**Kick-off: Type 2 charging cable plug, vehicle end**

Owners of home charging stations want a cable that lives outdoors and takes rough handling. We need the plug that goes into the car, with a dust cap that cannot get lost. Plan for 50,000 a year. Works cost should stay under €15 without the cable.

**It must fit**
- The IEC 62196-2 type 2 inlet: a groove 64.5 mm across, and an inner block that needs a well 51.8 mm wide and 35.5 mm deep. Five 6 mm pins and two 3 mm pins, ending level, reach 21.5 mm into the standard's contact tubes.
- The car's lock pin, up to 7 mm wide, which enters from the top or either side, 16.5 mm behind the plug's rim.
- A 17 mm cable with five 6 mm² cores and one of 0.5 mm².

**Electrical**
- 480 V three-phase, 32 A; terminals rise by 50 K at most.
- 2,000 V AC withstood for one minute; housing materials to V-0.
- Earth makes at least 1.5 mm before the other power contacts; the control pilot makes last.
- 220 ohms between proximity and earth, to code 32 A.
- A 12 mm finger cannot touch a contact.

**Use**
- A standing person plugs it in one-handed at hip height, and the cable hangs to the ground.
- 100 N at most to insert or withdraw; 7,000 matings in ten years.
- At most 500 g without cable, 290 mm long and 80 mm wide, to suit charging flaps.

**Abuse and weather**
- 200 N pull on the cable, and 200 N downwards on the grip while plugged in.
- A car wheel rolling over it, 5 kN.
- -30 to +50 °C. Housing interior to IP55; rain must run out of the open face.
- It opens only with tools, but a workshop can renew a contact.

The designer's answer:

The inlet fixes the front of this plug, and the cable fixes the back. What I can choose is how the forces travel between them, and how to keep water out of a housing that must open for repair.

Four load cases matter. The wheel puts 5 kN across the handle. A 200 N pull on the cable, with the plug locked in the car, runs the whole length of the plug. A 200 N load on the grip bends the nose. Insertion pushes every contact backwards, up to 100 N in all.

**A housing meant to bear a wheel**

Aluminium comes to mind first. The housing needs about 270 cm³ of material, which is 730 g in aluminium and over the limit before any contact goes in. Thinner walls would save mass, but exposed metal needs an earth bond and an insulating insert, and the cost aim has no room for those. Glass-filled nylon, PA6-GF30 V0, insulates by itself and weighs about 370 g.

The usual handle is two shells screwed together. I treat the hollow part as a ring of 28 mm mean radius, 98 mm long, with a 4 mm wall and 100 MPa strength. It collapses when four hinges form, at 4 × (100 × 98 × 4²/4)/28 = 5.6 kN. A seam that cannot carry bending removes two of the hinges and halves that to 2.8 kN. It also leaves two long joints to seal. So the handle is one seamless moulding. Even so, 4 mm is too thin, because glass-filled nylon cracks before it can hinge: the surface would reach 100 MPa at π × (100 × 98 × 4²/6)/28 = 2.9 kN. So the wall is 6 mm, which gives π × (100 × 98 × 6²/6)/29 = 6.4 kN, or 5.7 kN at the wide front end, where the mean radius is 32.4 mm. Towards the neck it thins to 5 mm on a mean radius of 23 mm, which gives 5.6 kN.

A seamless handle must release its cores. The hollow narrows from the front mouth towards the knee, and a second core comes out through a short straight neck. The neck points 40 degrees downwards, so the cable leaves towards the ground and a standing user's wrist stays natural. The fluted grip is a separate piece, screwed on with an M42 x 1.5 thread. Two screws through it into blind holes in the neck stop it from being undone by hand.

**The nose and its seven contacts**

The nose is 62 mm across and 55 mm over its flat, with 1.25 mm to spare all round in the inlet's groove. Shroud, floor, contact tubes and a 28 mm skirt are one moulding, so no joint disturbs the contact positions. Four slides in the mould open the windows: three for the lock pin and one underneath as a drain. With the nose up, the lower window alone would leave 13 mm of water in the well, so its slide also opens a drain at the floor, 7.5 mm wide and 4 mm high. Between the two, 9 mm of shroud stay whole. The cap is 36.5 mm deep inside, enough to cover both. There is 10.5 mm of shroud in front of each lock window to take the pull. The skirt slides into the handle, stops on a ledge and is held by three side screws. Their holes are blind and lie in front of the nose seal, so they need no seals of their own.

For the contacts I compare a rolled stamping with a turned socket. The stamping is cheaper, but it is open from end to end, so each core would need its own seal. A turned socket keeps solid metal between pin bore and crimp barrel, and one O-ring on its collar closes the tube. I take the turned one, in phosphor bronze, plated with silver under a gold flash. Four fingers, slit 22 mm deep, grip the pin.

Bronze fingers alone relax when warm. Beryllium copper would hold better but costs more, so an open stainless band round the fingers supplies the force, about 5 N on each finger and 1.6 N on the pilots. The normal forces add up to 5 × 4 × 5 + 2 × 4 × 1.6 = 113 N. With friction of 0.3 to 0.6, the plug slides at 34 to 68 N.

Contact order comes from how far each socket sits behind its tube's mouth: earth 1.5 mm, phases and neutral 3.5 mm, control pilot 6.5 mm. A retainer behind the nose takes the insertion push through four screws. Its sleeves insulate the crimps, and it has a pocket for the coding resistor. Sockets float by 0.3 mm between retainer and nose.

**Holding the cable, then sealing it**

A rubber gland could do both jobs. Over 11 mm of a 17 mm jacket it has 587 mm² to grip. At a friction of 0.5, 200 N needs 0.7 MPa for the whole life, and rubber relaxes. So I separate the jobs. A ribbed cradle and saddle bite 1 mm into the jacket. The cradle's flange sits under a shoulder in the grip, where 200 N on 139 mm² is 1.4 MPa. Flats in the neck stop it from twisting. Behind it, an EPDM bush is squeezed by an M32 nut, and its tail eases the cable's bend.

**Making and assembling**

At 50,000 a year the housing pieces are injection moulded with draft, and the two with inside threads use unscrewing cores. The sockets are turned from bar and the bands coiled from flat wire. O-rings, resistor and screws are bought. All eleven screws are 2.9 mm thread-forming, in two lengths.

Cap ring, nut, bush, grip, cradle, neck O-ring and handle go on the cable first. The sockets get their bands and O-rings, and the resistor is glued into the retainer. The cores pass through the retainer, are crimped, and are drawn back on to it. With the nose seal in its groove, all seven sockets enter the nose together, and four screws hold the retainer. Then the handle slides over the skirt and takes its three screws. Neck O-ring, cradle, saddle, grip, lock screws, bush and nut follow.

**Check against the brief**

- Inlet fit: drawn to the standard's sizes, to be tested with the gauge. The left and right places of pilots and phases need confirming before tooling.
- Lock pin: met on paper, with windows 7.5 mm wide and 12 mm long centred 16.5 mm behind the rim; to be tried in cars.
- Cable: met; the clamp is bored for 17 mm, and crimp bores of 3.6 and 1.1 mm take 6 and 0.5 mm².
- 50 K rise: to be tested. At 0.5 milliohm a contact gives 32² × 0.0005 = 0.5 W.
- 2,000 V: to be tested.
- V-0: met by the nylon grade for the housing mouldings.
- Contact order: met on paper. Earth leads by 2 mm, or 1.7 mm with the float at its worst, which leaves 0.2 mm for moulding and turning errors, so it must be gauged. The pilot makes last.
- 220 ohms: met with a 1% resistor. Its lead shares the earth crimp, which needs care in production.
- Finger: met for a round 12 mm tip, which dips 1.1 mm into a 6.8 mm mouth; earth lies 1.5 mm down and the phases 3.5 mm. The jointed test finger has a slimmer tip and is still to be tried.
- One-handed use, 100 N effort: 34 to 68 N estimated for sliding, to be tested. The peak as the pins spread the fingers must be worked out.
- 7,000 matings: to be tested.
- Length and width: met, 254 of 290 mm and 71 of 80 mm.
- 500 g: about 480 g estimated with the cap, to be weighed.
- 200 N cable pull: the jacket's grip is to be tested. Shared evenly, the three handle screws take 67 N each, about 15 MPa on the 1.5 mm of plastic under their heads.
- 200 N on the grip: to be tested. Bending gives about 6 MPa in the skirt at its seal groove and 200 × 156/9500 = 3.3 MPa in the shroud beside the floor drain, but the handle also presses hard on the skirt's end, with at least 200 × 153/28 = 1.1 kN. The stress there must be calculated before release.
- 5 kN wheel: not shown, and the weakest point. The neck end of the hollow reaches 100 MPa at 5.6 kN, so the nylon must keep 100 × 5/5.6 = 89 MPa when it is damp and warm. If the grade's data show less, the wall must grow. On the nose alone it is worse: as a free ring, the shroud, of which the two openings underneath leave 19.8 mm of length, reaches 100 MPa at π × (100 × 19.8 × 5²/6)/28 = 0.9 kN. The floor's help needs a closer sum; if that fails, the nose needs a stronger material. Nose and grip may share the load, but I can't count on it. The thick wall must be checked for voids and tested damp and at 50 °C.
- -30 to +50 °C: to be tested.
- IP55 interior: to be tested. The seals are squeezed by 18 to 25%.
- Drainage: met with the nose pointing down. With the nose level, the lower window empties the well, but a little water stays behind the lips of the tubes. Missed with the nose up: the floor drain empties the well, but water stays in the tubes. The sockets are blind and can't drain with the nose up, so the instructions ask for the cap in rain and for a tip nose down before plugging in. The buyer has yet to be asked whether that will do. If not, the tubes need drains at their feet, though the sockets would keep the last 3 mm.
- Opens only with tools, contacts renewable: met. Five screws lock handle and grip, and stripping the jacket back frees core for a new crimp. The moulded threads must be timed so that the lock holes meet.
- Tethered cap: met, though only friction holds it on the nose. Its strap is moulded in a curve, which complicates the tool.
- €15: not costed, which must be done before tooling. Nylon mouldings, phosphor bronze with a steel band, standard O-rings and one screw diameter serve it.

**Strength under the wheel not shown, and rain still in the tubes**

The handle and nose have yet to be shown to bear the wheel, and with the nose up the tubes still keep water. Both hold up release: a cracked handle can bare 480 V, and the plug must not enter the car with water round its contacts.

design.py (build123d, millimetres) builds the pieces and their assembly, and ends with product, the parts list, where each made piece names the folder of its shop programs. Its other words: joins: how the copies of a body hold; after: joints that move first; cables: drawn only; order: each copy with the way it comes from, and how far; along: threaded on before the wire is fixed; yearly: how many are made in a year; spec: the ratings, loads, sizes and flows of such a product; tools: tool points with their payload; harnesses: wires and cables with their ends, holds and runs, cut to length.

FILE: design.py
"""Type 2 vehicle connector, three-phase, 32 A, on its charging cable, with a tethered dust cap."""
import math
from collections import namedtuple

from build123d import *


DRAFT = 0.6
SLOPE = math.tan(math.radians(DRAFT))
PLAY = 0.2
ON_BASE = (Align.CENTER, Align.CENTER, Align.MIN)

# Mating face: IEC 62196-2 type 2 female. Z points out of it from the shoulder, Y to the flat.
NOSE_R = 31
NOSE_LENGTH, FLAT_DROP, NOSE_CORNER, RIM_FILLET, ROOT_FILLET = 37, 7, 10, 0.8, 0.6
WELL_R, WELL_DROP, WELL_DEPTH, TUBE_RECESS, LIP, ENTRY = 25.9, 6.8, 35.5, 8, 1.2, 0.7  # the well narrows from its rim, as the inlet's block does
FLOOR_Z, TUBE_Z = NOSE_LENGTH - WELL_DEPTH, NOSE_LENGTH - TUBE_RECESS
WINDOW_W, WINDOW_L, WINDOW_Z, DRAIN_H = 7.5, 12, 20.5, 4
NOTCH_W, NOTCH_L, NOTCH_DEPTH = 1.2, 1.3, 1

# Sockets for pins of 6 and 3 are reamed over the pin's size, so that each finger bears with its middle
# A spring band shuts the four fingers to about 5.6 and 2.65, and presses each on the pin with 5 N and 1.6 N; they are drawn open
Size = namedtuple("Size", "tube mouth room seat fingers bore band band_w sink band_free ring barrel crimp crimp_depth sight sleeve")
POWER = Size(tube=13.8, mouth=6.8, room=8.4, seat=10.5, fingers=7.7, bore=6.1, band=0.25, band_w=4, sink=0.15, band_free=37,
             ring=8, barrel=5.2, crimp=3.6, crimp_depth=9, sight=1.5, sleeve=8.6)
PILOT = Size(tube=9.3, mouth=3.8, room=5.1, seat=7, fingers=4.6, bore=3.1, band=0.15, band_w=2, sink=0.1, band_free=40,
             ring=4.5, barrel=2.2, crimp=1.1, crimp_depth=5, sight=0.8, sleeve=4.4)
BORE_DEPTH, REAM_DEPTH, REAM_STOCK, SLIT_W, SLIT_DEPTH, LEAD_IN, LEAD_LENGTH = 24, 23, 0.1, 1, 22, 0.5, 2
COLLAR_FROM, COLLAR_TO, SOCKET_LENGTH, END_FLOAT, SOCKET_TURN = 26, 33, 44, 0.3, 45
CORD, GLAND_DEPTH, GROOVE_W, GROOVE_AT, EDGE = 1.5, 1.2, 2, 29.5, 0.3
BAND_AT, BAND_ARC = 4, 305
DRILL_POINT = math.tan(math.radians(20)) / 2  # of a 140 degree drill, in diameters
CONTACTS = {  # x, y, size, set back from the tube's end: earth makes first, CP last. Facing it with the flat up, PP, L1 and L2 are on the left
    "PE": (0, 0, POWER, 1.5), "L1": (-16, 0, POWER, 3.5), "L2": (-8, -13.9, POWER, 3.5), "L3": (8, -13.9, POWER, 3.5),
    "N": (16, 0, POWER, 3.5), "PP": (-8, 11.2, PILOT, 3), "CP": (8, 11.2, PILOT, 6.5)}
POWER_NETS, PILOT_NETS = ["PE", "L1", "L2", "L3", "N"], ["PP", "CP"]

# Back of the nose and retainer
FLOOR, SKIRT_LENGTH, SKIRT_WALL, SKIRT_PLAY, TOWER_Z, TOWER_WALL = 2.8, 28, 3.2, 0.15, -12, 1.75
SEAL_Z, SEAL_CORD, SEAL_GROOVE_W, SEAL_GROOVE_DEPTH, RAMP = -14.5, 2, 2.8, 1.6, 1.5
RETAINER_R, RETAINER_T, SLEEVE_LENGTH, SLEEVE_WALL, BARREL_PLAY = 27, 2.5, 11, 1.5, 0.8
SCREW_D, SCREW_LENGTH, SIDE_SCREW_LENGTH, HEAD_D, HEAD_H, TIP_ROOM = 2.9, 9.5, 8, 5.5, 2.4, 0.7
PILOT_HOLE, CLEAR_HOLE, BOSS_LENGTH, BOSS_D = 2.3, 3.4, 8, 5.8
RETAINER_SCREWS = [(x, y) for x in (-19, 19) for y in (-11, 11)]
SIDE_SCREW_Z, SIDE_SCREW_R, SIDE_SCREW_ANGLES, COUNTERBORE = -6.5, 32.6, (0, 180, 270), 6.2

# Handle, with a wall of 6 to bear a car's wheel. Sections: z, y, tilt, radius, drop of the back below the circle
KNEE_Z, KNEE_Y, GRIP_ANGLE, WALL = -126, -9, 40, 3
HANDLE_SECTIONS = [(0, 0, 0, 35, 6.3), (-26, 0, 0, 35.8, 5.6), (-52, 0, 0, 34.1, 4.7), (-76, 0, 4, 32.5, 3.8),
                   (-96, -2, 15, 30.5, 2.3), (-113, -5.5, 28, 28.5, 1.2)]
ROOM_SECTIONS = [(-SKIRT_LENGTH, 0, 0, 29.4, 5.8), (-52, 0, 0, 28, 5), (-76, 0, 4, 26.4, 4), (-96, -2, 15, 24.4, 2.4),
                 (-112, -5.3, 28, 22.4, 1.3), (KNEE_Z, KNEE_Y, GRIP_ANGLE, 20.5, 0.2)]
CROWN_R, HANDLE_CORNER, ROOM_CORNER = 150, 15, 11

# Neck, grip and cable entry. Z points along the cable from the end of the handle's neck
NECK_D, NECK_LENGTH, PITCH, BORE_R, KEY_FLAT, SHUT_OFF_ANGLE = 42, 19, 1.5, 16.3, 12.4, 3
THREAD_Z, THREAD_START, NECK_RING, NECK_SEAT_R, LOCK_Z, LOCK_R = -12, -5, 35, 17.8, -14, 22.5
CORING_W, CORINGS = 19, [(-NECK_LENGTH, LOCK_Z - BOSS_D / 2), (LOCK_Z + BOSS_D / 2, THREAD_START - 2)]
GRIP_R, GRIP_WAIST_R, GRIP_END_R, GRIP_END_Z, FLUTES, FLUTE_R, FLUTE_DEPTH = 25, 23.2, 19.5, 42, 12, 4, 0.8
CABLE_D, BITE, RIB_W, RIB_PITCH = 17, 1, 2, 6
CABLE_R, CABLE_HOLE_R = CABLE_D / 2, CABLE_D / 2 + 0.6
FLANGE_R, FLANGE_T, LEDGE_R, SPIGOT_WALL, SPIGOT_LENGTH = 19.1, 2.5, 17.9, 2, 5
CLAMP_W, CLAMP_WALL, CLAMP_GAP, CLAMP_SCREW_X, EAR_X = 13, 2.5, 1.2, 13.5, 16.6
GLAND_D, GLAND_LENGTH, SEAT_R, SEAT_TAPER, SQUEEZE, TAKE_UP = 32, 11, 13.2, 1.2, 0.5, 2
NUT_R, NUT_FLATS, NUT_CONE, NUT_END, BOOT_R, BOOT_END_R, BOOT_LENGTH = 19.5, 36, 4.5, 8, 11.5, 10, 35
NECK_R, LAND_R, EAR_Y = NECK_D / 2, FLANGE_R + PLAY, CLAMP_GAP / 2 + CLAMP_WALL
CLAMP_Z, GLAND_Z = FLANGE_T + CLAMP_W / 2, GRIP_END_Z + GLAND_LENGTH
GRIP_BORE = [(NECK_R + PLAY, -NECK_LENGTH), (NECK_R, THREAD_Z), (NECK_R, THREAD_START), (LAND_R, LEAD_IN - SEAL_GROOVE_W), (LAND_R, FLANGE_T),
             (LEDGE_R, FLANGE_T), (LEDGE_R - EDGE, GRIP_END_Z / 2), (GRIP_END_R - WALL - 1, GRIP_END_Z - WALL), (CABLE_HOLE_R, GRIP_END_Z - WALL)]
NUT_BORE = [(GLAND_D / 2, TAKE_UP - GLAND_LENGTH), (GLAND_D / 2, TAKE_UP), (SEAT_R + SQUEEZE, TAKE_UP), (BOOT_R + PLAY, NUT_CONE)]

# Coding resistor: soldered to two stranded leads, folded into a shrink sleeve and bedded in a pocket of the retainer
RESISTOR_D, RESISTOR_LENGTH, POCKET_D, RESISTOR_LEAD, LEAD_ASIDE = 4.5, 15, 5, 55, 3.2
POCKET = Pos(0, 15.5, TOWER_Z - RETAINER_T)

# Dust cap: stretches over the nose, down past the floor drain
CAP_H, CAP_WALL, CAP_GRIP, BRIM, BRIM_T, DISH_R, DISH_DEPTH = 39.5, 2.3, 0.3, 1.2, 3, 30, 0.7
TAB_REACH, TAB_R, TAB_BASE = 45, 12, 32
STRAP_W, STRAP_T, RING_R, RING_W, RING_Z = 5.5, 2.6, CABLE_R + 0.5, 7, 94

PLUG = Pos(113, -191, 62.2) * Rot(Z=-25) * Rot(X=-8.7) * Rot(Y=2) * Plane((0, 0, 0), (0, 0, -1), (0, -1, 0)).location
NECK = Pos(0, KNEE_Y, KNEE_Z) * Rot(X=180 - GRIP_ANGLE) * Pos(Z=WALL + NECK_LENGTH)
TAIL = PLUG * NECK
CAP, CAP_TURN = Pos(-22, 10, 0) * Rot(Z=15), -143
STRAP_WAY = [(-26, 41, 28), (-27, 57, 17), (-17, 69, 8), (7, 66, 11), (46, 48, 31), (87, 17, 55), (112, -6, 61), (127, -15, 46)]
RING = Plane((CAP.inverse() * TAIL * Pos(Z=RING_Z)).position, (1, 0, 0), (0, 1, 0))

CABLE_LENGTH, RIB_Z, BOOT_Z = 2835, CLAMP_Z - RIB_PITCH / 2, GLAND_Z + BOOT_LENGTH - 2
COIL = [(149, 147), (65, 224), (-29, 199), (-92, 125), (-106, 17), (-50, -76), (39, -111), (124, -71), (168, 48), (188, 148), (116, 246),
        (8, 281), (-96, 230), (-144, 125), (-123, 6), (-50, -90), (53, -130), (164, -101), (235, 1), (238, 109), (195, 199)]
RISE = [(96, 272, 13), (0, 250, 44), (-60, 245, 80), (-109, 232, 130)]
CORES = {"PE": "green-yellow", "L1": "brown", "L2": "black", "L3": "grey", "N": "blue"}
AMPS, PILOT_AMPS = 32, 0.02
JACKET_END_Z, FAN_Z, BUNDLE_LENGTH, CORE_TAIL, EARTH_LENGTH = -14, -75, 61, 57, 130  # earth has the most slack

SIDE_SCREWS = [Rot(Z=a) * Pos(SIDE_SCREW_R, 0, SIDE_SCREW_Z) * Rot(Y=90) for a in SIDE_SCREW_ANGLES]
LOCK_SCREWS = [Rot(Z=a) * Pos(LOCK_R, 0, LOCK_Z) * Rot(Y=90) for a in (0, 180)]
CLAMP_SCREWS = [Pos(x, EAR_Y, CLAMP_Z) * Rot(X=-90) for x in (-CLAMP_SCREW_X, CLAMP_SCREW_X)]
WINDOWS = [Plane(Rot(Z=a) * Pos(0, WELL_R - drop - 1, WINDOW_Z) * Rot(X=-90)) for a, drop in ((0, FLAT_DROP), (90, 0), (180, 0), (270, 0))]


def d_shape(r, drop=FLAT_DROP, corner=None, crown=None):
    """A circle with a flat or crowned top; by default parallel to the nose's outline."""
    with BuildSketch() as outline:
        with Locations(Rot(Z=90)):
            Circle(r)
        with Locations((0, r - drop)):
            if crown:
                Circle(crown, align=(Align.CENTER, Align.MAX), mode=Mode.INTERSECT)
            else:
                Rectangle(3 * r, 3 * r, align=(Align.CENTER, Align.MAX), mode=Mode.INTERSECT)
        fillet(outline.vertices(), corner or NOSE_CORNER + r - NOSE_R)
    return outline.sketch


def turned(points):
    """A solid of revolution about Z through (radius, z) points."""
    with BuildPart() as solid:
        with BuildSketch(Plane.XZ):
            Polygon(*points, align=None)
        revolve(axis=Axis.Z)
    return solid.part


def peg(d, root, tip, slope=SLOPE):
    """A drafted round post or core pin, d across at its root."""
    return turned([(0, root), (d / 2, root), (d / 2 - slope * abs(tip - root), tip), (0, tip)])


def d_prism(r, start, end, lean, drop=FLAT_DROP):
    """The nose's outline from start to end; lean 1 widens it by the draft, -1 narrows it."""
    with BuildPart() as solid:
        for z, radius in ((start, r), (end, r + lean * SLOPE * abs(end - start))):
            with BuildSketch(Plane.XY.offset(z)):
                add(d_shape(radius, drop))
        loft(ruled=True)
    return solid.part


def faired(sections):
    """Closer sections, on a curve that rounds off the corners between the given ones."""
    def halfway(rows):
        return [[(u + v) / 2 for u, v in zip(a, b)] for a, b in zip(rows, rows[1:])]

    doubled = [row for row in sections for _ in range(2)]
    return [sections[0], *halfway(halfway(halfway(doubled))), sections[-1]]


def make_nose():
    back, lean = FLOOR_Z - FLOOR, SLOPE * (TUBE_Z - FLOOR_Z) / 2
    with BuildPart() as nose:
        add(d_prism(NOSE_R, 0, NOSE_LENGTH, -1))
        fillet(nose.edges().group_by(Axis.Z)[-1], RIM_FILLET)
        add(d_prism(NOSE_R, 0, -SKIRT_LENGTH, -1))
        add(d_prism(WELL_R, NOSE_LENGTH, FLOOR_Z, -1, WELL_DROP), mode=Mode.SUBTRACT)
        add(d_prism(WELL_R + ENTRY, NOSE_LENGTH, NOSE_LENGTH - 2 * ENTRY, -1 / SLOPE, WELL_DROP), mode=Mode.SUBTRACT)  # lead-in
        add(d_prism(NOSE_R - SKIRT_WALL, back, -SKIRT_LENGTH, 1), mode=Mode.SUBTRACT)
        with BuildSketch(Plane.XY.offset(SEAL_Z)):  # seal groove
            Circle(2 * NOSE_R)
            add(d_shape(NOSE_R - SEAL_GROOVE_DEPTH), mode=Mode.SUBTRACT)
        extrude(amount=SEAL_GROOVE_W / 2, both=True, mode=Mode.SUBTRACT)
        with BuildSketch(*WINDOWS):  # for the car's lock pin in the flat and at each side, and a drain underneath
            Rectangle(WINDOW_W, WINDOW_L)
        extrude(amount=8, taper=-1, mode=Mode.SUBTRACT)
        with BuildSketch(Plane.XY.offset(back)):  # bosses for the side screws
            for angle in SIDE_SCREW_ANGLES:
                with PolarLocations(NOSE_R - 2, 1, angle):
                    Rectangle(BOSS_LENGTH, BOSS_D, align=(Align.MAX, Align.CENTER))
        extrude(amount=TOWER_Z - back, taper=DRAFT)
        with Locations(*RETAINER_SCREWS):
            add(peg(BOSS_D + PLAY, back, TOWER_Z))
            add(peg(PILOT_HOLE, TOWER_Z, back), mode=Mode.SUBTRACT)
        for x, y, size, setback in CONTACTS.values():
            step, lip = TUBE_Z - setback - COLLAR_FROM, TUBE_Z - LIP
            tube, seat = size.tube / 2, size.seat / 2 - SLOPE * (GROOVE_AT - COLLAR_FROM)
            with Locations((x, y)):
                add(turned([(0, FLOOR_Z), (tube + lean, FLOOR_Z), (tube - lean, TUBE_Z - ENTRY), (tube - lean - ENTRY, TUBE_Z), (0, TUBE_Z)]))
                add(peg(size.seat + 2 * TOWER_WALL, back, TOWER_Z, 2 * SLOPE))
                add(turned([(0, TOWER_Z), (seat + 2 * EDGE, TOWER_Z), (seat + SLOPE * (step - TOWER_Z), TOWER_Z + 1), (seat, step),
                            (size.room / 2 + SLOPE * (lip - step), step), (size.room / 2, lip), (size.mouth / 2, lip),
                            (size.mouth / 2, TUBE_Z), (0, TUBE_Z)]), mode=Mode.SUBTRACT)
            with Locations((x, y - size.tube / 2, TUBE_Z)):  # drip notch
                Box(NOTCH_W, 2 * NOTCH_L, 2 * NOTCH_DEPTH, mode=Mode.SUBTRACT)
        floor = nose.faces().filter_by(Plane.XY).filter_by_position(Axis.Z, FLOOR_Z - EDGE, FLOOR_Z + EDGE).sort_by(SortBy.AREA)[-1]
        fillet(floor.edges(), ROOT_FILLET)
        with BuildSketch(Rot(Z=180) * Pos(0, WELL_R - 2, FLOOR_Z - EDGE + DRAIN_H / 2) * Rot(X=-90)):  # floor drain, sunk a little to empty the well
            Rectangle(WINDOW_W, DRAIN_H)
        extrude(amount=9, taper=-1, mode=Mode.SUBTRACT)
        with Locations(*SIDE_SCREWS):  # blind, so that the screws stay outside the seal and far from the contacts
            Cylinder(PILOT_HOLE / 2, 2 * (SIDE_SCREW_LENGTH + TIP_ROOM), mode=Mode.SUBTRACT)
    return nose.part


def make_retainer():
    """Spigots hold the sockets' collars forward; sleeves insulate the crimps"""
    back = TOWER_Z - RETAINER_T
    with BuildPart() as retainer:
        add(d_prism(RETAINER_R, TOWER_Z, back, -1))
        for x, y, size, setback in CONTACTS.values():
            collar, bore = TUBE_Z - setback - COLLAR_TO - END_FLOAT, size.barrel + 2 * BARREL_PLAY
            with Locations((x, y)):
                add(peg(size.seat - PLAY, TOWER_Z, collar))
                add(peg(size.sleeve + 2 * SLEEVE_WALL, back, back - SLEEVE_LENGTH))
                add(peg(size.sleeve, back - SLEEVE_LENGTH, back), mode=Mode.SUBTRACT)
                add(peg(bore, back, collar), mode=Mode.SUBTRACT)
        with Locations(POCKET):
            add(peg(POCKET_D + 2 * SLEEVE_WALL, 0, -SLEEVE_LENGTH))
            add(peg(POCKET_D, -SLEEVE_LENGTH, 0), mode=Mode.SUBTRACT)
        with Locations(*RETAINER_SCREWS):
            add(peg(CLEAR_HOLE, back, TOWER_Z), mode=Mode.SUBTRACT)
    return retainer.part


def socket_outline(size):
    """(radius, z) from the mouth to the end of the crimp barrel, without the grooves."""
    fingers, collar, barrel = size.fingers / 2, (size.seat - PLAY) / 2, size.barrel / 2
    return [(fingers, 0), (fingers, -COLLAR_FROM), (collar, -COLLAR_FROM), (collar, EDGE - COLLAR_TO), (collar - EDGE, -COLLAR_TO),
            (barrel, -COLLAR_TO), (barrel, EDGE / 2 - SOCKET_LENGTH), (barrel - EDGE / 2, -SOCKET_LENGTH)]


def groove(d, width, at):
    """The room of a groove round Z, d across its floor."""
    return turned([(d / 2, -at - width / 2), (d, -at - width / 2), (d, width / 2 - at), (d / 2, width / 2 - at)])


def make_socket(size):
    crimp_floor, bore, drilled = size.crimp_depth - SOCKET_LENGTH, size.bore / 2, size.bore / 2 - REAM_STOCK
    with BuildPart() as socket:
        add(turned([(0, 0), *socket_outline(size), (0, -SOCKET_LENGTH)]))
        add(turned([(0, 0), (bore + LEAD_IN, 0), (bore, -LEAD_LENGTH), (bore, -REAM_DEPTH), (drilled, -REAM_DEPTH), (drilled, -BORE_DEPTH),
                    (0, -BORE_DEPTH - 2 * DRILL_POINT * drilled)]), mode=Mode.SUBTRACT)
        add(turned([(0, -SOCKET_LENGTH), (size.crimp / 2 + PLAY, -SOCKET_LENGTH), (size.crimp / 2, PLAY - SOCKET_LENGTH),
                    (size.crimp / 2, crimp_floor), (0, crimp_floor + DRILL_POINT * size.crimp)]), mode=Mode.SUBTRACT)
        add(groove(size.fingers - 2 * size.sink, size.band_w + PLAY, BAND_AT), mode=Mode.SUBTRACT)
        add(groove(size.seat - 2 * GLAND_DEPTH, GROOVE_W, GROOVE_AT), mode=Mode.SUBTRACT)
        with PolarLocations(0, 2, angular_range=180):
            Box(size.seat, SLIT_W, 2 * SLIT_DEPTH, mode=Mode.SUBTRACT)
        with Locations(Pos(Z=crimp_floor - size.sight) * Rot(X=-90)):  # shows that the strands are home, and drains the plating bath
            Cylinder(size.sight / 2, size.barrel, align=ON_BASE, mode=Mode.SUBTRACT)
    return socket.part


def make_power_socket():
    return make_socket(POWER)


def make_pilot_socket():
    return make_socket(PILOT)


def band_radius(size):
    return (size.fingers + size.band) / 2 - size.sink


def make_spring(size):
    """An open stainless band in the fingers' groove, coiled band_free degrees further than it sits"""
    with BuildPart() as spring:
        with BuildSketch(Plane.XZ), Locations((band_radius(size), 0)):
            Rectangle(size.band, size.band_w)
        revolve(axis=Axis.Z, revolution_arc=BAND_ARC)
    return spring.part


def make_power_spring():
    return make_spring(POWER)


def make_pilot_spring():
    return make_spring(PILOT)


def neck_half(side):
    """Half of the neck's bore, open to the mouth (1) or to the rear (-1); its flats key the clamp"""
    middle = NECK * Pos(Z=-(WALL + NECK_LENGTH) / 2)
    with BuildPart() as half:
        with Locations(middle):
            Cylinder(BORE_R, WALL + NECK_LENGTH, rotation=(0, 0, 90))
        with BuildSketch(Pos(middle.position) * Rot(X=SHUT_OFF_ANGLE - 90 * side)):
            Trapezoid(2 * (KEY_FLAT + SLOPE * NECK_D / 2), NECK_D, 90 - DRAFT)
        extrude(amount=NECK_D, mode=Mode.INTERSECT)
    return half.part


def handle_room():
    """The hollow that is open to the handle's mouth"""
    with BuildPart() as room:
        for z, y, tilt, r, drop in faired(ROOM_SECTIONS):
            with BuildSketch(Pos(0, y, z) * Rot(X=-tilt)):
                add(d_shape(r, drop, ROOM_CORNER))
        loft()
        add([d_prism(NOSE_R + SKIRT_PLAY, 0, -SKIRT_LENGTH, -1), neck_half(1)])
        for z, r in ((0, NOSE_R + LEAD_IN), (-RAMP, NOSE_R)):  # lead-in for the seal
            with BuildSketch(Plane.XY.offset(z)):
                add(d_shape(r))
        loft(ruled=True)
    return room.part


def handle_body():
    """The handle's outside, with its neck and the holes for its screws."""
    shoulder = -NECK_LENGTH - EDGE
    end = (NECK * Pos(Z=shoulder)).position
    with BuildPart() as body:
        for z, y, tilt, r, drop in faired([*HANDLE_SECTIONS, (end.Z, end.Y, GRIP_ANGLE, GRIP_R, PLAY)]):
            with BuildSketch(Pos(0, y, z) * Rot(X=-tilt)):
                add(d_shape(r, drop, HANDLE_CORNER, CROWN_R))
        loft()
        fillet(body.edges().group_by(Axis.Z)[-1], RIM_FILLET)
        with Locations(NECK):  # M42 x 1.5 behind the O-ring's seat, which the clamp's flange closes to a groove
            add(turned([(0, shoulder), (NECK_R, shoulder), (NECK_R, THREAD_START), (FLANGE_R, -SEAL_GROOVE_W), (NECK_SEAT_R, -SEAL_GROOVE_W),
                        (NECK_SEAT_R, 0), (0, 0)]))
            with Locations(*LOCK_SCREWS):  # blind, and outside the seal
                Cylinder(PILOT_HOLE / 2, 2 * (SIDE_SCREW_LENGTH + TIP_ROOM), mode=Mode.SUBTRACT)
        for side in (Plane.YZ, Plane.YZ.rotated((0, 0, 180))):  # the wall over the flats is cored out beside each screw
            with BuildSketch(NECK * side.offset(KEY_FLAT + WALL).location):
                for start, stop in CORINGS:
                    with Locations((0, (start + stop) / 2)):
                        RectangleRounded(CORING_W, stop - start, RIM_FILLET)
            extrude(amount=NECK_R - KEY_FLAT, taper=-1, mode=Mode.SUBTRACT)
        with Locations(*SIDE_SCREWS):
            Cylinder(COUNTERBORE / 2, 2 * HEAD_H, align=ON_BASE, mode=Mode.SUBTRACT)
            Cylinder(CLEAR_HOLE / 2, 2 * HEAD_H, mode=Mode.SUBTRACT)
    return body.part


def make_handle():
    with BuildPart() as handle:
        add(handle_body())
        add([handle_room(), neck_half(-1)], mode=Mode.SUBTRACT)
    return handle.part


def make_grip():
    """Screws on to the neck until the holes for the lock screws meet, traps the clamp's flange and seats the cable seal"""
    with BuildPart() as grip:
        with BuildSketch(Plane.XZ):
            with BuildLine():
                skin = Spline((GRIP_R, -NECK_LENGTH), (GRIP_WAIST_R, FLANGE_T), (GRIP_END_R, GRIP_END_Z))
                Polyline(skin @ 0, *GRIP_BORE, (CABLE_HOLE_R, GRIP_END_Z), (SEAT_R - SEAT_TAPER, GRIP_END_Z), (SEAT_R, GLAND_Z),
                         (GLAND_D / 2, GLAND_Z), (GLAND_D / 2, GRIP_END_Z), skin @ 1)
            make_face()
        revolve(axis=Axis.Z)
        with BuildPart(mode=Mode.PRIVATE) as flute:  # finger flutes
            for r, z in ((GRIP_WAIST_R + FLUTE_DEPTH, FLANGE_T), (GRIP_END_R - FLUTE_DEPTH, GRIP_END_Z + 1)):
                with BuildSketch(Pos(r + FLUTE_R - 0.5, 0, z)):
                    Circle(FLUTE_R)
            loft()
        with PolarLocations(0, FLUTES, 180 / FLUTES):
            add(flute.part, mode=Mode.SUBTRACT)
        with Locations(*LOCK_SCREWS):
            Cylinder(COUNTERBORE / 2, 2 * HEAD_H, align=ON_BASE, mode=Mode.SUBTRACT)
            Cylinder(CLEAR_HOLE / 2, 2 * HEAD_H, mode=Mode.SUBTRACT)
    return grip.part


def make_clamp_body():
    """A flange with a spigot that centres and keys it in the neck, and a ribbed cradle for the jacket"""
    with BuildPart() as body:
        with BuildSketch():
            Circle(FLANGE_R)
            Circle(CABLE_HOLE_R, mode=Mode.SUBTRACT)
        extrude(amount=FLANGE_T)
        for inset, taper, mode in ((PLAY, DRAFT, Mode.ADD), (PLAY + SPIGOT_WALL, -DRAFT, Mode.SUBTRACT)):
            with BuildSketch(-Plane.XY):
                Circle(BORE_R - inset)
                Rectangle(2 * (KEY_FLAT - inset) - EDGE, NECK_D, mode=Mode.INTERSECT)
            extrude(amount=SPIGOT_LENGTH, taper=taper, mode=mode)
        with BuildSketch(Plane.XY.offset(FLANGE_T)):
            Circle(CABLE_R + CLAMP_WALL)
            Rectangle(2 * EAR_X, 2 * EAR_Y)
            Circle(CABLE_R, mode=Mode.SUBTRACT)
            split(bisect_by=Plane.XZ.offset(CLAMP_GAP / 2))
        extrude(amount=CLAMP_W)
        with BuildSketch(*[Plane.XY.offset(CLAMP_Z + side * RIB_PITCH / 2) for side in (-1, 1)]):
            Circle(CABLE_R + 1)
            Circle(CABLE_R - BITE, mode=Mode.SUBTRACT)
            split(bisect_by=Plane.XZ.offset(CLAMP_GAP / 2))
        extrude(amount=RIB_W / 2, both=True)
        with Locations(*CLAMP_SCREWS):
            add(peg(BOSS_D, -CLAMP_WALL - CLAMP_GAP, -SCREW_LENGTH, 3 * SLOPE))
            Hole(PILOT_HOLE / 2)
    return body.part


def make_clamp_saddle():
    """Its ribs face the cradle's; its ears stand clear of the cradle, so that the screws bear on the jacket"""
    width = CLAMP_W - 1
    with BuildPart() as saddle:
        with BuildSketch():
            Circle(CABLE_R + CLAMP_WALL)
            Rectangle(2 * EAR_X + 1, 2 * EAR_Y)
            Circle(CABLE_R, mode=Mode.SUBTRACT)
        extrude(amount=width, both=True)
        with BuildSketch(*[Plane.XY.offset(side * RIB_PITCH / 2) for side in (-1, 1)]):
            Circle(CABLE_R + 1)
            Circle(CABLE_R - BITE, mode=Mode.SUBTRACT)
        extrude(amount=RIB_W / 2, both=True)
        with BuildSketch(Plane.ZX.offset(CLAMP_GAP / 2)):
            RectangleRounded(width, 2 * EAR_X, 2)
        extrude(amount=CABLE_D, taper=1, mode=Mode.INTERSECT)
        with Locations(*[Pos(Z=-CLAMP_Z) * screw for screw in CLAMP_SCREWS]):
            Hole(CLEAR_HOLE / 2)
    return saddle.part


def make_cable_seal():
    """A bush that the nut's cone squeezes against the seat's floor and on to the jacket; its boot eases the cable's bend"""
    with BuildPart() as seal:
        with BuildSketch(Plane.XZ):
            Polygon((CABLE_R, -GLAND_LENGTH), (SEAT_R - SEAT_TAPER, -GLAND_LENGTH), (SEAT_R + SQUEEZE, 0), (SEAT_R, TAKE_UP + 1.5),
                    (BOOT_R, NUT_CONE + 1), (BOOT_END_R, BOOT_LENGTH), (CABLE_R + PLAY, BOOT_LENGTH), (CABLE_R, NUT_END),
                    (CABLE_R - SQUEEZE, 0), align=None)
        revolve(axis=Axis.Z)
    return seal.part


def make_rear_nut():
    """An M32 x 1.5 gland nut for a spanner; it stops on the rubber, with travel left for a thin cable"""
    mouth = TAKE_UP - GLAND_LENGTH
    with BuildPart() as nut:
        with BuildSketch(Plane.XZ) as section:
            Polygon((NUT_R, mouth), (NUT_R - EDGE, WALL), (BOOT_R + WALL, NUT_END), (BOOT_R + LEAD_IN, NUT_END), *NUT_BORE[::-1], align=None)
            fillet([v for v in section.vertices() if v.Y > TAKE_UP + EDGE], 1)
        revolve(axis=Axis.Z)
        with BuildSketch(Plane.XY.offset(mouth)):
            RegularPolygon(NUT_FLATS / 2, 6, major_radius=False)
        extrude(amount=NUT_END - mouth, taper=DRAFT, mode=Mode.INTERSECT)
    return nut.part


def strap_planes(count=40):
    """Planes across the strap from the cup's brim, opposite the tab, to the ring; their X is level."""
    root = Vector(0, -NOSE_R - 1, CAP_H - BRIM_T / 2).rotate(Axis.Z, CAP_TURN)
    leaves = Vector(0, -1, -0.3).rotate(Axis.Z, CAP_TURN)
    path = Edge.make_spline([root, *map(Vector, STRAP_WAY), RING.origin + (-RING_R - 1, 0, 1)], [leaves, Vector(1, 0, -0.5)], scale=False)
    return [Plane(path @ (k / count), Vector(0, 0, 1).cross(path % (k / count)), path % (k / count)) for k in range(count + 1)]


def make_dust_cap():
    bore, brim_z = NOSE_R - CAP_GRIP, CAP_H - BRIM_T
    with BuildPart() as cup:
        with BuildSketch(Plane.XY.offset(brim_z)):  # brim and pull tab
            add(d_shape(bore + CAP_WALL + BRIM))
            Polygon((-TAB_BASE / 2, bore - FLAT_DROP), (TAB_BASE / 2, bore - FLAT_DROP), (TAB_R, TAB_REACH), (-TAB_R, TAB_REACH), align=None)
            with Locations((0, TAB_REACH)):
                Circle(TAB_R)
        extrude(amount=BRIM_T)
        fillet(cup.edges().group_by(Axis.Z)[-1], RIM_FILLET)
        add(d_prism(bore + CAP_WALL, brim_z, 0, -1))
        add(d_prism(bore, 0, brim_z, -1), mode=Mode.SUBTRACT)
        add(d_prism(DISH_R, CAP_H, CAP_H - DISH_DEPTH, -1), mode=Mode.SUBTRACT)
    with BuildPart() as cap:
        add(cup.part, rotation=(0, 0, CAP_TURN))
        for plane in strap_planes():
            with BuildSketch(plane):
                SlotOverall(STRAP_W, STRAP_T)
        loft()
        with BuildSketch(RING):  # ring round the cable
            Circle(RING_R + CAP_WALL)
            Circle(RING_R, mode=Mode.SUBTRACT)
        extrude(amount=RING_W / 2, both=True)
    return cap.part


def make_o_ring(bore, cord=CORD):
    with BuildPart() as ring:
        Torus((bore + cord) / 2, cord / 2)
    return ring.part


def make_nose_seal():
    """A round ring, stretched into the skirt's groove"""
    with BuildPart() as ring:
        path = d_shape(NOSE_R - SEAL_GROOVE_DEPTH + SEAL_CORD / 2).wire()
        with BuildSketch(Plane(path @ 0, z_dir=path % 0)):
            Circle(SEAL_CORD / 2)
        sweep(path=path)
    return ring.part


def make_screw(length):
    with BuildPart() as screw:
        add(turned([(0, -length), (EDGE, -length), (SCREW_D / 2, 0.8 * SCREW_D - length), (SCREW_D / 2, 0), (HEAD_D / 2, 0),
                    (HEAD_D / 2, HEAD_H - 1), (HEAD_D / 2 - 1, HEAD_H), (0, HEAD_H)]))
        with Locations((0, 0, HEAD_H)), PolarLocations(0, 2, angular_range=180):
            Box(2.8, 0.7, 2.4, mode=Mode.SUBTRACT)
    return screw.part


def make_resistor():
    with BuildPart() as resistor:
        with Locations((0, 0, -RESISTOR_LENGTH)):
            Cylinder(RESISTOR_D / 2, RESISTOR_LENGTH, align=ON_BASE)
        fillet(resistor.edges().filter_by(GeomType.CIRCLE), EDGE)
    return resistor.part


def contact(name, depth=0):
    """The place on a socket's axis, depth behind its mouth."""
    x, y, _, setback = CONTACTS[name]
    return PLUG * Pos(x, y, TUBE_Z - setback - depth) * Rot(Z=SOCKET_TURN)


if __name__ == "__main__":
    power, pilot = make_power_socket(), make_pilot_socket()
    power_spring, pilot_spring = make_power_spring(), make_pilot_spring()
    screw, side_screw = make_screw(SCREW_LENGTH), make_screw(SIDE_SCREW_LENGTH)
    power_ring, pilot_ring = make_o_ring(POWER.ring), make_o_ring(PILOT.ring)
    assembly = Compound(children=[
        PLUG * make_nose(),  # Nose-1
        PLUG * make_handle(),  # Handle-1
        PLUG * make_retainer(),  # Retainer-1
        *[contact(net) * power for net in POWER_NETS],  # Power socket
        *[contact(net) * pilot for net in PILOT_NETS],  # Pilot socket
        *[contact(net, GROOVE_AT) * power_ring for net in POWER_NETS],  # Power O-ring
        *[contact(net, GROOVE_AT) * pilot_ring for net in PILOT_NETS],  # Pilot O-ring
        *[contact(net, BAND_AT) * Rot(Z=-BAND_ARC / 2) * power_spring for net in POWER_NETS],  # Power spring
        *[contact(net, BAND_AT) * Rot(Z=-BAND_ARC / 2) * pilot_spring for net in PILOT_NETS],  # Pilot spring
        PLUG * POCKET * make_resistor(),  # Coding resistor-1
        PLUG * Pos(Z=SEAL_Z) * make_nose_seal(),  # Nose seal-1
        *[PLUG * Pos(x, y, TOWER_Z - RETAINER_T) * Rot(X=180) * screw for x, y in RETAINER_SCREWS],  # Retainer screw
        *[PLUG * place * side_screw for place in SIDE_SCREWS],  # Handle screw
        TAIL * make_clamp_body(),  # Clamp body-1
        TAIL * Pos(Z=CLAMP_Z) * make_clamp_saddle(),  # Clamp saddle-1
        *[TAIL * place * screw for place in CLAMP_SCREWS],  # Clamp screw
        TAIL * Pos(Z=-SEAL_GROOVE_W / 2) * make_o_ring(NECK_RING, SEAL_CORD),  # Neck O-ring-1
        TAIL * make_grip(),  # Grip-1
        *[TAIL * place * side_screw for place in LOCK_SCREWS],  # Lock screw
        TAIL * Pos(Z=GLAND_Z) * make_cable_seal(),  # Cable seal-1
        TAIL * Pos(Z=GLAND_Z) * make_rear_nut(),  # Rear nut-1
        CAP * make_dust_cap(),  # Dust cap-1
    ])


def spot(frame, *xyz):
    return list((frame * Pos(*xyz)).position)


def way(frame, *xyz):
    return list((frame * Pos(*xyz)).position - frame.position)


def copies(piece, count):
    return [f"{piece}-{k + 1}" for k in range(count)]


def thread(male, d, start, end, frame=Location()):
    return {"male": male, "d": d, "pitch": PITCH, "from": spot(frame, 0, 0, start), "to": spot(frame, 0, 0, end)}


def crimp(net, aside=0):
    return {"on": SOCKETS[net], "by": "ferrule", "at": spot(contact(net, SOCKET_LENGTH), aside, 0, 0), "out": BACK}


def moulded(folder, material, finish="black plastic", **more):
    return {"folder": folder, "material": material, "finish": finish, **more}


SOCKETS = dict(zip(POWER_NETS + PILOT_NETS, copies("Power socket", 5) + copies("Pilot socket", 2)))
O_RINGS = dict(zip(SOCKETS, copies("Power O-ring", 5) + copies("Pilot O-ring", 2)))
SPRINGS = dict(zip(SOCKETS, copies("Power spring", 5) + copies("Pilot spring", 2)))
FRONT, BACK, OUT = way(PLUG, 0, 0, 1), way(PLUG, 0, 0, -1), way(TAIL, 0, 0, 1)
THREADS = {"Handle": [thread(True, NECK_D, THREAD_START, THREAD_Z, NECK)],
           "Grip": [thread(False, NECK_D, THREAD_Z, THREAD_START), thread(True, GLAND_D, GLAND_Z, GRIP_END_Z)],
           "Rear nut": [thread(False, GLAND_D, TAKE_UP - GLAND_LENGTH, TAKE_UP)]}
SPRING = {"material": "stainless spring steel 301", "finish": "stainless steel", "flexible": True}
SCREW = {"bought": "TAPPING 2.9x9.5", "material": "stainless steel 304", "finish": "stainless steel"}
BLACK_SCREW = SCREW | {"bought": "TAPPING 2.9x8", "finish": "blackened steel"}  # black-oxided stainless

product = {
    "name": "Type 2 charging cable plug",
    "yearly": 50000,
    "pieces": {
        "Nose": moulded("nose", "PA6-GF30 V0"),
        "Handle": moulded("handle", "PA6-GF30 V0", threads=THREADS["Handle"]),
        "Grip": moulded("grip", "PA6-GF30 V0", threads=THREADS["Grip"]),
        "Retainer": moulded("retainer", "PA6-GF30 V0"),
        "Clamp body": moulded("clamp_body", "PA6-GF30 V0"),
        "Clamp saddle": moulded("clamp_saddle", "PA6-GF30 V0"),
        "Rear nut": moulded("rear_nut", "PA6-GF30 V0", threads=THREADS["Rear nut"]),
        "Cable seal": moulded("cable_seal", "rubber EPDM", "black rubber"),
        "Dust cap": moulded("dust_cap", "TPE", "black rubber"),
        "Power socket": {"folder": "power_socket", "material": "phosphor bronze", "finish": "gold"},
        "Pilot socket": {"folder": "pilot_socket", "material": "phosphor bronze", "finish": "gold"},
        "Power spring": {"folder": "power_spring", **SPRING},
        "Pilot spring": {"folder": "pilot_spring", **SPRING},
        "Power O-ring": {"bought": "ORING 8x1.5", "material": "silicone"},
        "Pilot O-ring": {"bought": "ORING 4.5x1.5", "material": "silicone"},
        "Neck O-ring": {"bought": "ORING 35x2", "material": "silicone"},
        "Nose seal": {"bought": "O-ring 56 x 2", "material": "silicone", "finish": "black rubber", "grams": 0.7},
        "Coding resistor": {"bought": "metal film resistor 220 ohm 1% 0.5 W, with two leads, in shrink sleeve", "finish": "blue plastic", "grams": 0.6},
        "Handle screw": BLACK_SCREW,
        "Lock screw": BLACK_SCREW,
        "Retainer screw": SCREW,
        "Clamp screw": SCREW},
    "joins": [["Coding resistor-1", "Retainer-1", "glue"], *[[SPRINGS[net], SOCKETS[net], "snap"] for net in SOCKETS]],
    # the cap's ring, nut, seal, grip, clamp body, neck O-ring and handle are threaded on the cable first; only their last move is listed
    "order": [
        *[{"group": net, "steps": [{"put": [SOCKETS[net]]}, {"put": [O_RINGS[net]], "from": BACK, "travel": 20},
                                   {"put": [SPRINGS[net]], "from": FRONT, "travel": 8}]} for net in SOCKETS],
        # the wires are led through the retainer, crimped in front of it and drawn back; all seven sockets then enter the nose together
        {"group": "contacts", "steps": [{"put": ["Retainer-1"]}, {"put": ["Coding resistor-1"], "from": BACK, "travel": 15},
                                        *[{"put": [f"@{net}"], "from": FRONT, "travel": 20} for net in SOCKETS]]},
        {"put": ["Nose-1"]},
        {"put": ["Nose seal-1"], "from": BACK, "travel": 20},
        {"put": ["@contacts"], "from": BACK, "travel": 60},
        {"put": copies("Retainer screw", 4), "from": BACK, "travel": 30},
        {"put": ["Handle-1"], "from": BACK, "travel": 40},
        *[{"put": [name], "from": way(PLUG * place, 0, 0, 1), "travel": 15} for name, place in zip(copies("Handle screw", 3), SIDE_SCREWS)],
        {"put": ["Neck O-ring-1"], "from": OUT, "travel": 20},
        {"put": ["Clamp body-1"], "from": OUT, "travel": 15},
        {"put": ["Clamp saddle-1"], "from": way(TAIL, 0, 1, 0), "travel": 22},
        {"put": copies("Clamp screw", 2), "from": way(TAIL, 0, 1, 0), "travel": 25},
        {"put": ["Grip-1"], "from": OUT, "travel": 40},
        *[{"put": [name], "from": way(TAIL * place, 0, 0, 1), "travel": 15} for name, place in zip(copies("Lock screw", 2), LOCK_SCREWS)],
        {"put": ["Cable seal-1"], "from": OUT, "travel": 15},
        {"put": ["Rear nut-1"], "from": OUT, "travel": 55},
        {"put": ["Dust cap-1"], "from": OUT, "travel": 30}],
    "harnesses": [{
        "name": "Charging cable", "after": "Coding resistor-1",
        "ends": {**{net: crimp(net) for net in SOCKETS if net != "PP"},
                 "jacket": {"by": "strip", "at": spot(TAIL, 0, 0, JACKET_END_Z), "along": OUT},
                 "station": {"by": "open", "at": RISE[-1], "out": list(Vector(RISE[-2]) - RISE[-1])}},
        # the cap's ring is loose on the jacket; fan is only where the cores spread
        "holds": {"clamp": {"by": "Clamp saddle-1", "at": spot(TAIL, 0, 0, RIB_Z), "along": OUT, "after": "Clamp saddle-1"},
                  "boot": {"by": "Cable seal-1", "at": spot(TAIL, 0, 0, BOOT_Z), "along": OUT, "after": "Rear nut-1"},
                  "fan": {"at": spot(PLUG, 0, 0, FAN_Z), "along": BACK}},
        "runs": [*[[net, CORE_TAIL, "fan"] for net in ("L1", "L2", "L3", "N", "CP")],
                 ["fan", BUNDLE_LENGTH, "jacket", RIB_Z - JACKET_END_Z, "clamp"],
                 ["PE", EARTH_LENGTH, spot(PLUG, 0, 14, FAN_Z), "jacket"],
                 ["clamp", BOOT_Z - RIB_Z, "boot", CABLE_LENGTH, spot(TAIL, 0, 0, RING_Z + 10),
                  *[[x, y, CABLE_R] for x, y in COIL], *RISE[:-1], "station"]],
        # these are the cable's own cores, unbroken; N bears 32 A only while a phase is idle, so three loaded phases are the worst case
        "wires": [*[[net, f"jacket.{net}", f"{net}.1", f"6 mm2 flex {colour}", AMPS * net.startswith("L")] for net, colour in CORES.items()],
                  ["CP", "jacket.CP", "CP.1", "0.5 mm2 white", PILOT_AMPS]],
        "cables": [{"kind": "5x6 + 0.5 black TPU charging cable, EN 50620", "d": CABLE_D, "from": "station", "to": "jacket",
                    "cores": [*[[net, net, net, colour, AMPS * net.startswith("L")] for net, colour in CORES.items()], ["CP", "CP", "CP", "white 0.5 mm2", PILOT_AMPS]]}]}, {
        "name": "Coding link", "after": "Coding resistor-1",  # its earth lead lies beside the earth core and is crimped with it
        "ends": {"PP": crimp("PP"), "PE": crimp("PE", aside=LEAD_ASIDE),
                 "R": {"on": "Coding resistor-1", "by": "lead", "at": spot(PLUG * POCKET, 0, 0, -RESISTOR_LENGTH), "out": BACK,
                       "row": way(PLUG, 1, 0, 0), "pitch": 2}},
        "runs": [["R", RESISTOR_LEAD, "PP"], ["R", RESISTOR_LEAD, "PE"]],
        "wires": [["PP", "R.1", "PP.1", "0.5 mm2 red", PILOT_AMPS], ["PE", "R.2", "PE.1", "0.5 mm2 green-yellow", PILOT_AMPS]]}],
    "spec": {"mates": [["Nose-1", "type 2 female", spot(PLUG, 0, 0, TUBE_Z), FRONT]],
             "swap": {"pull": BACK, "grip": "Handle-1", "live": False, "tools": False},
             "volts": 480, "amps": AMPS, "hz": 50, "ka": 10, "watts_lost": 1.5, "ip": 55,  # behind the station's breaker and RCD; IP55 is the housing's inside, the mated face has IP44
             "loads": [{"on": "Clamp body-1", "newtons": 200, "way": OUT}, {"on": "Grip-1", "newtons": 100, "way": BACK},
                       {"on": "Grip-1", "newtons": 200, "way": way(PLUG, 0, -1, 0)}]}}
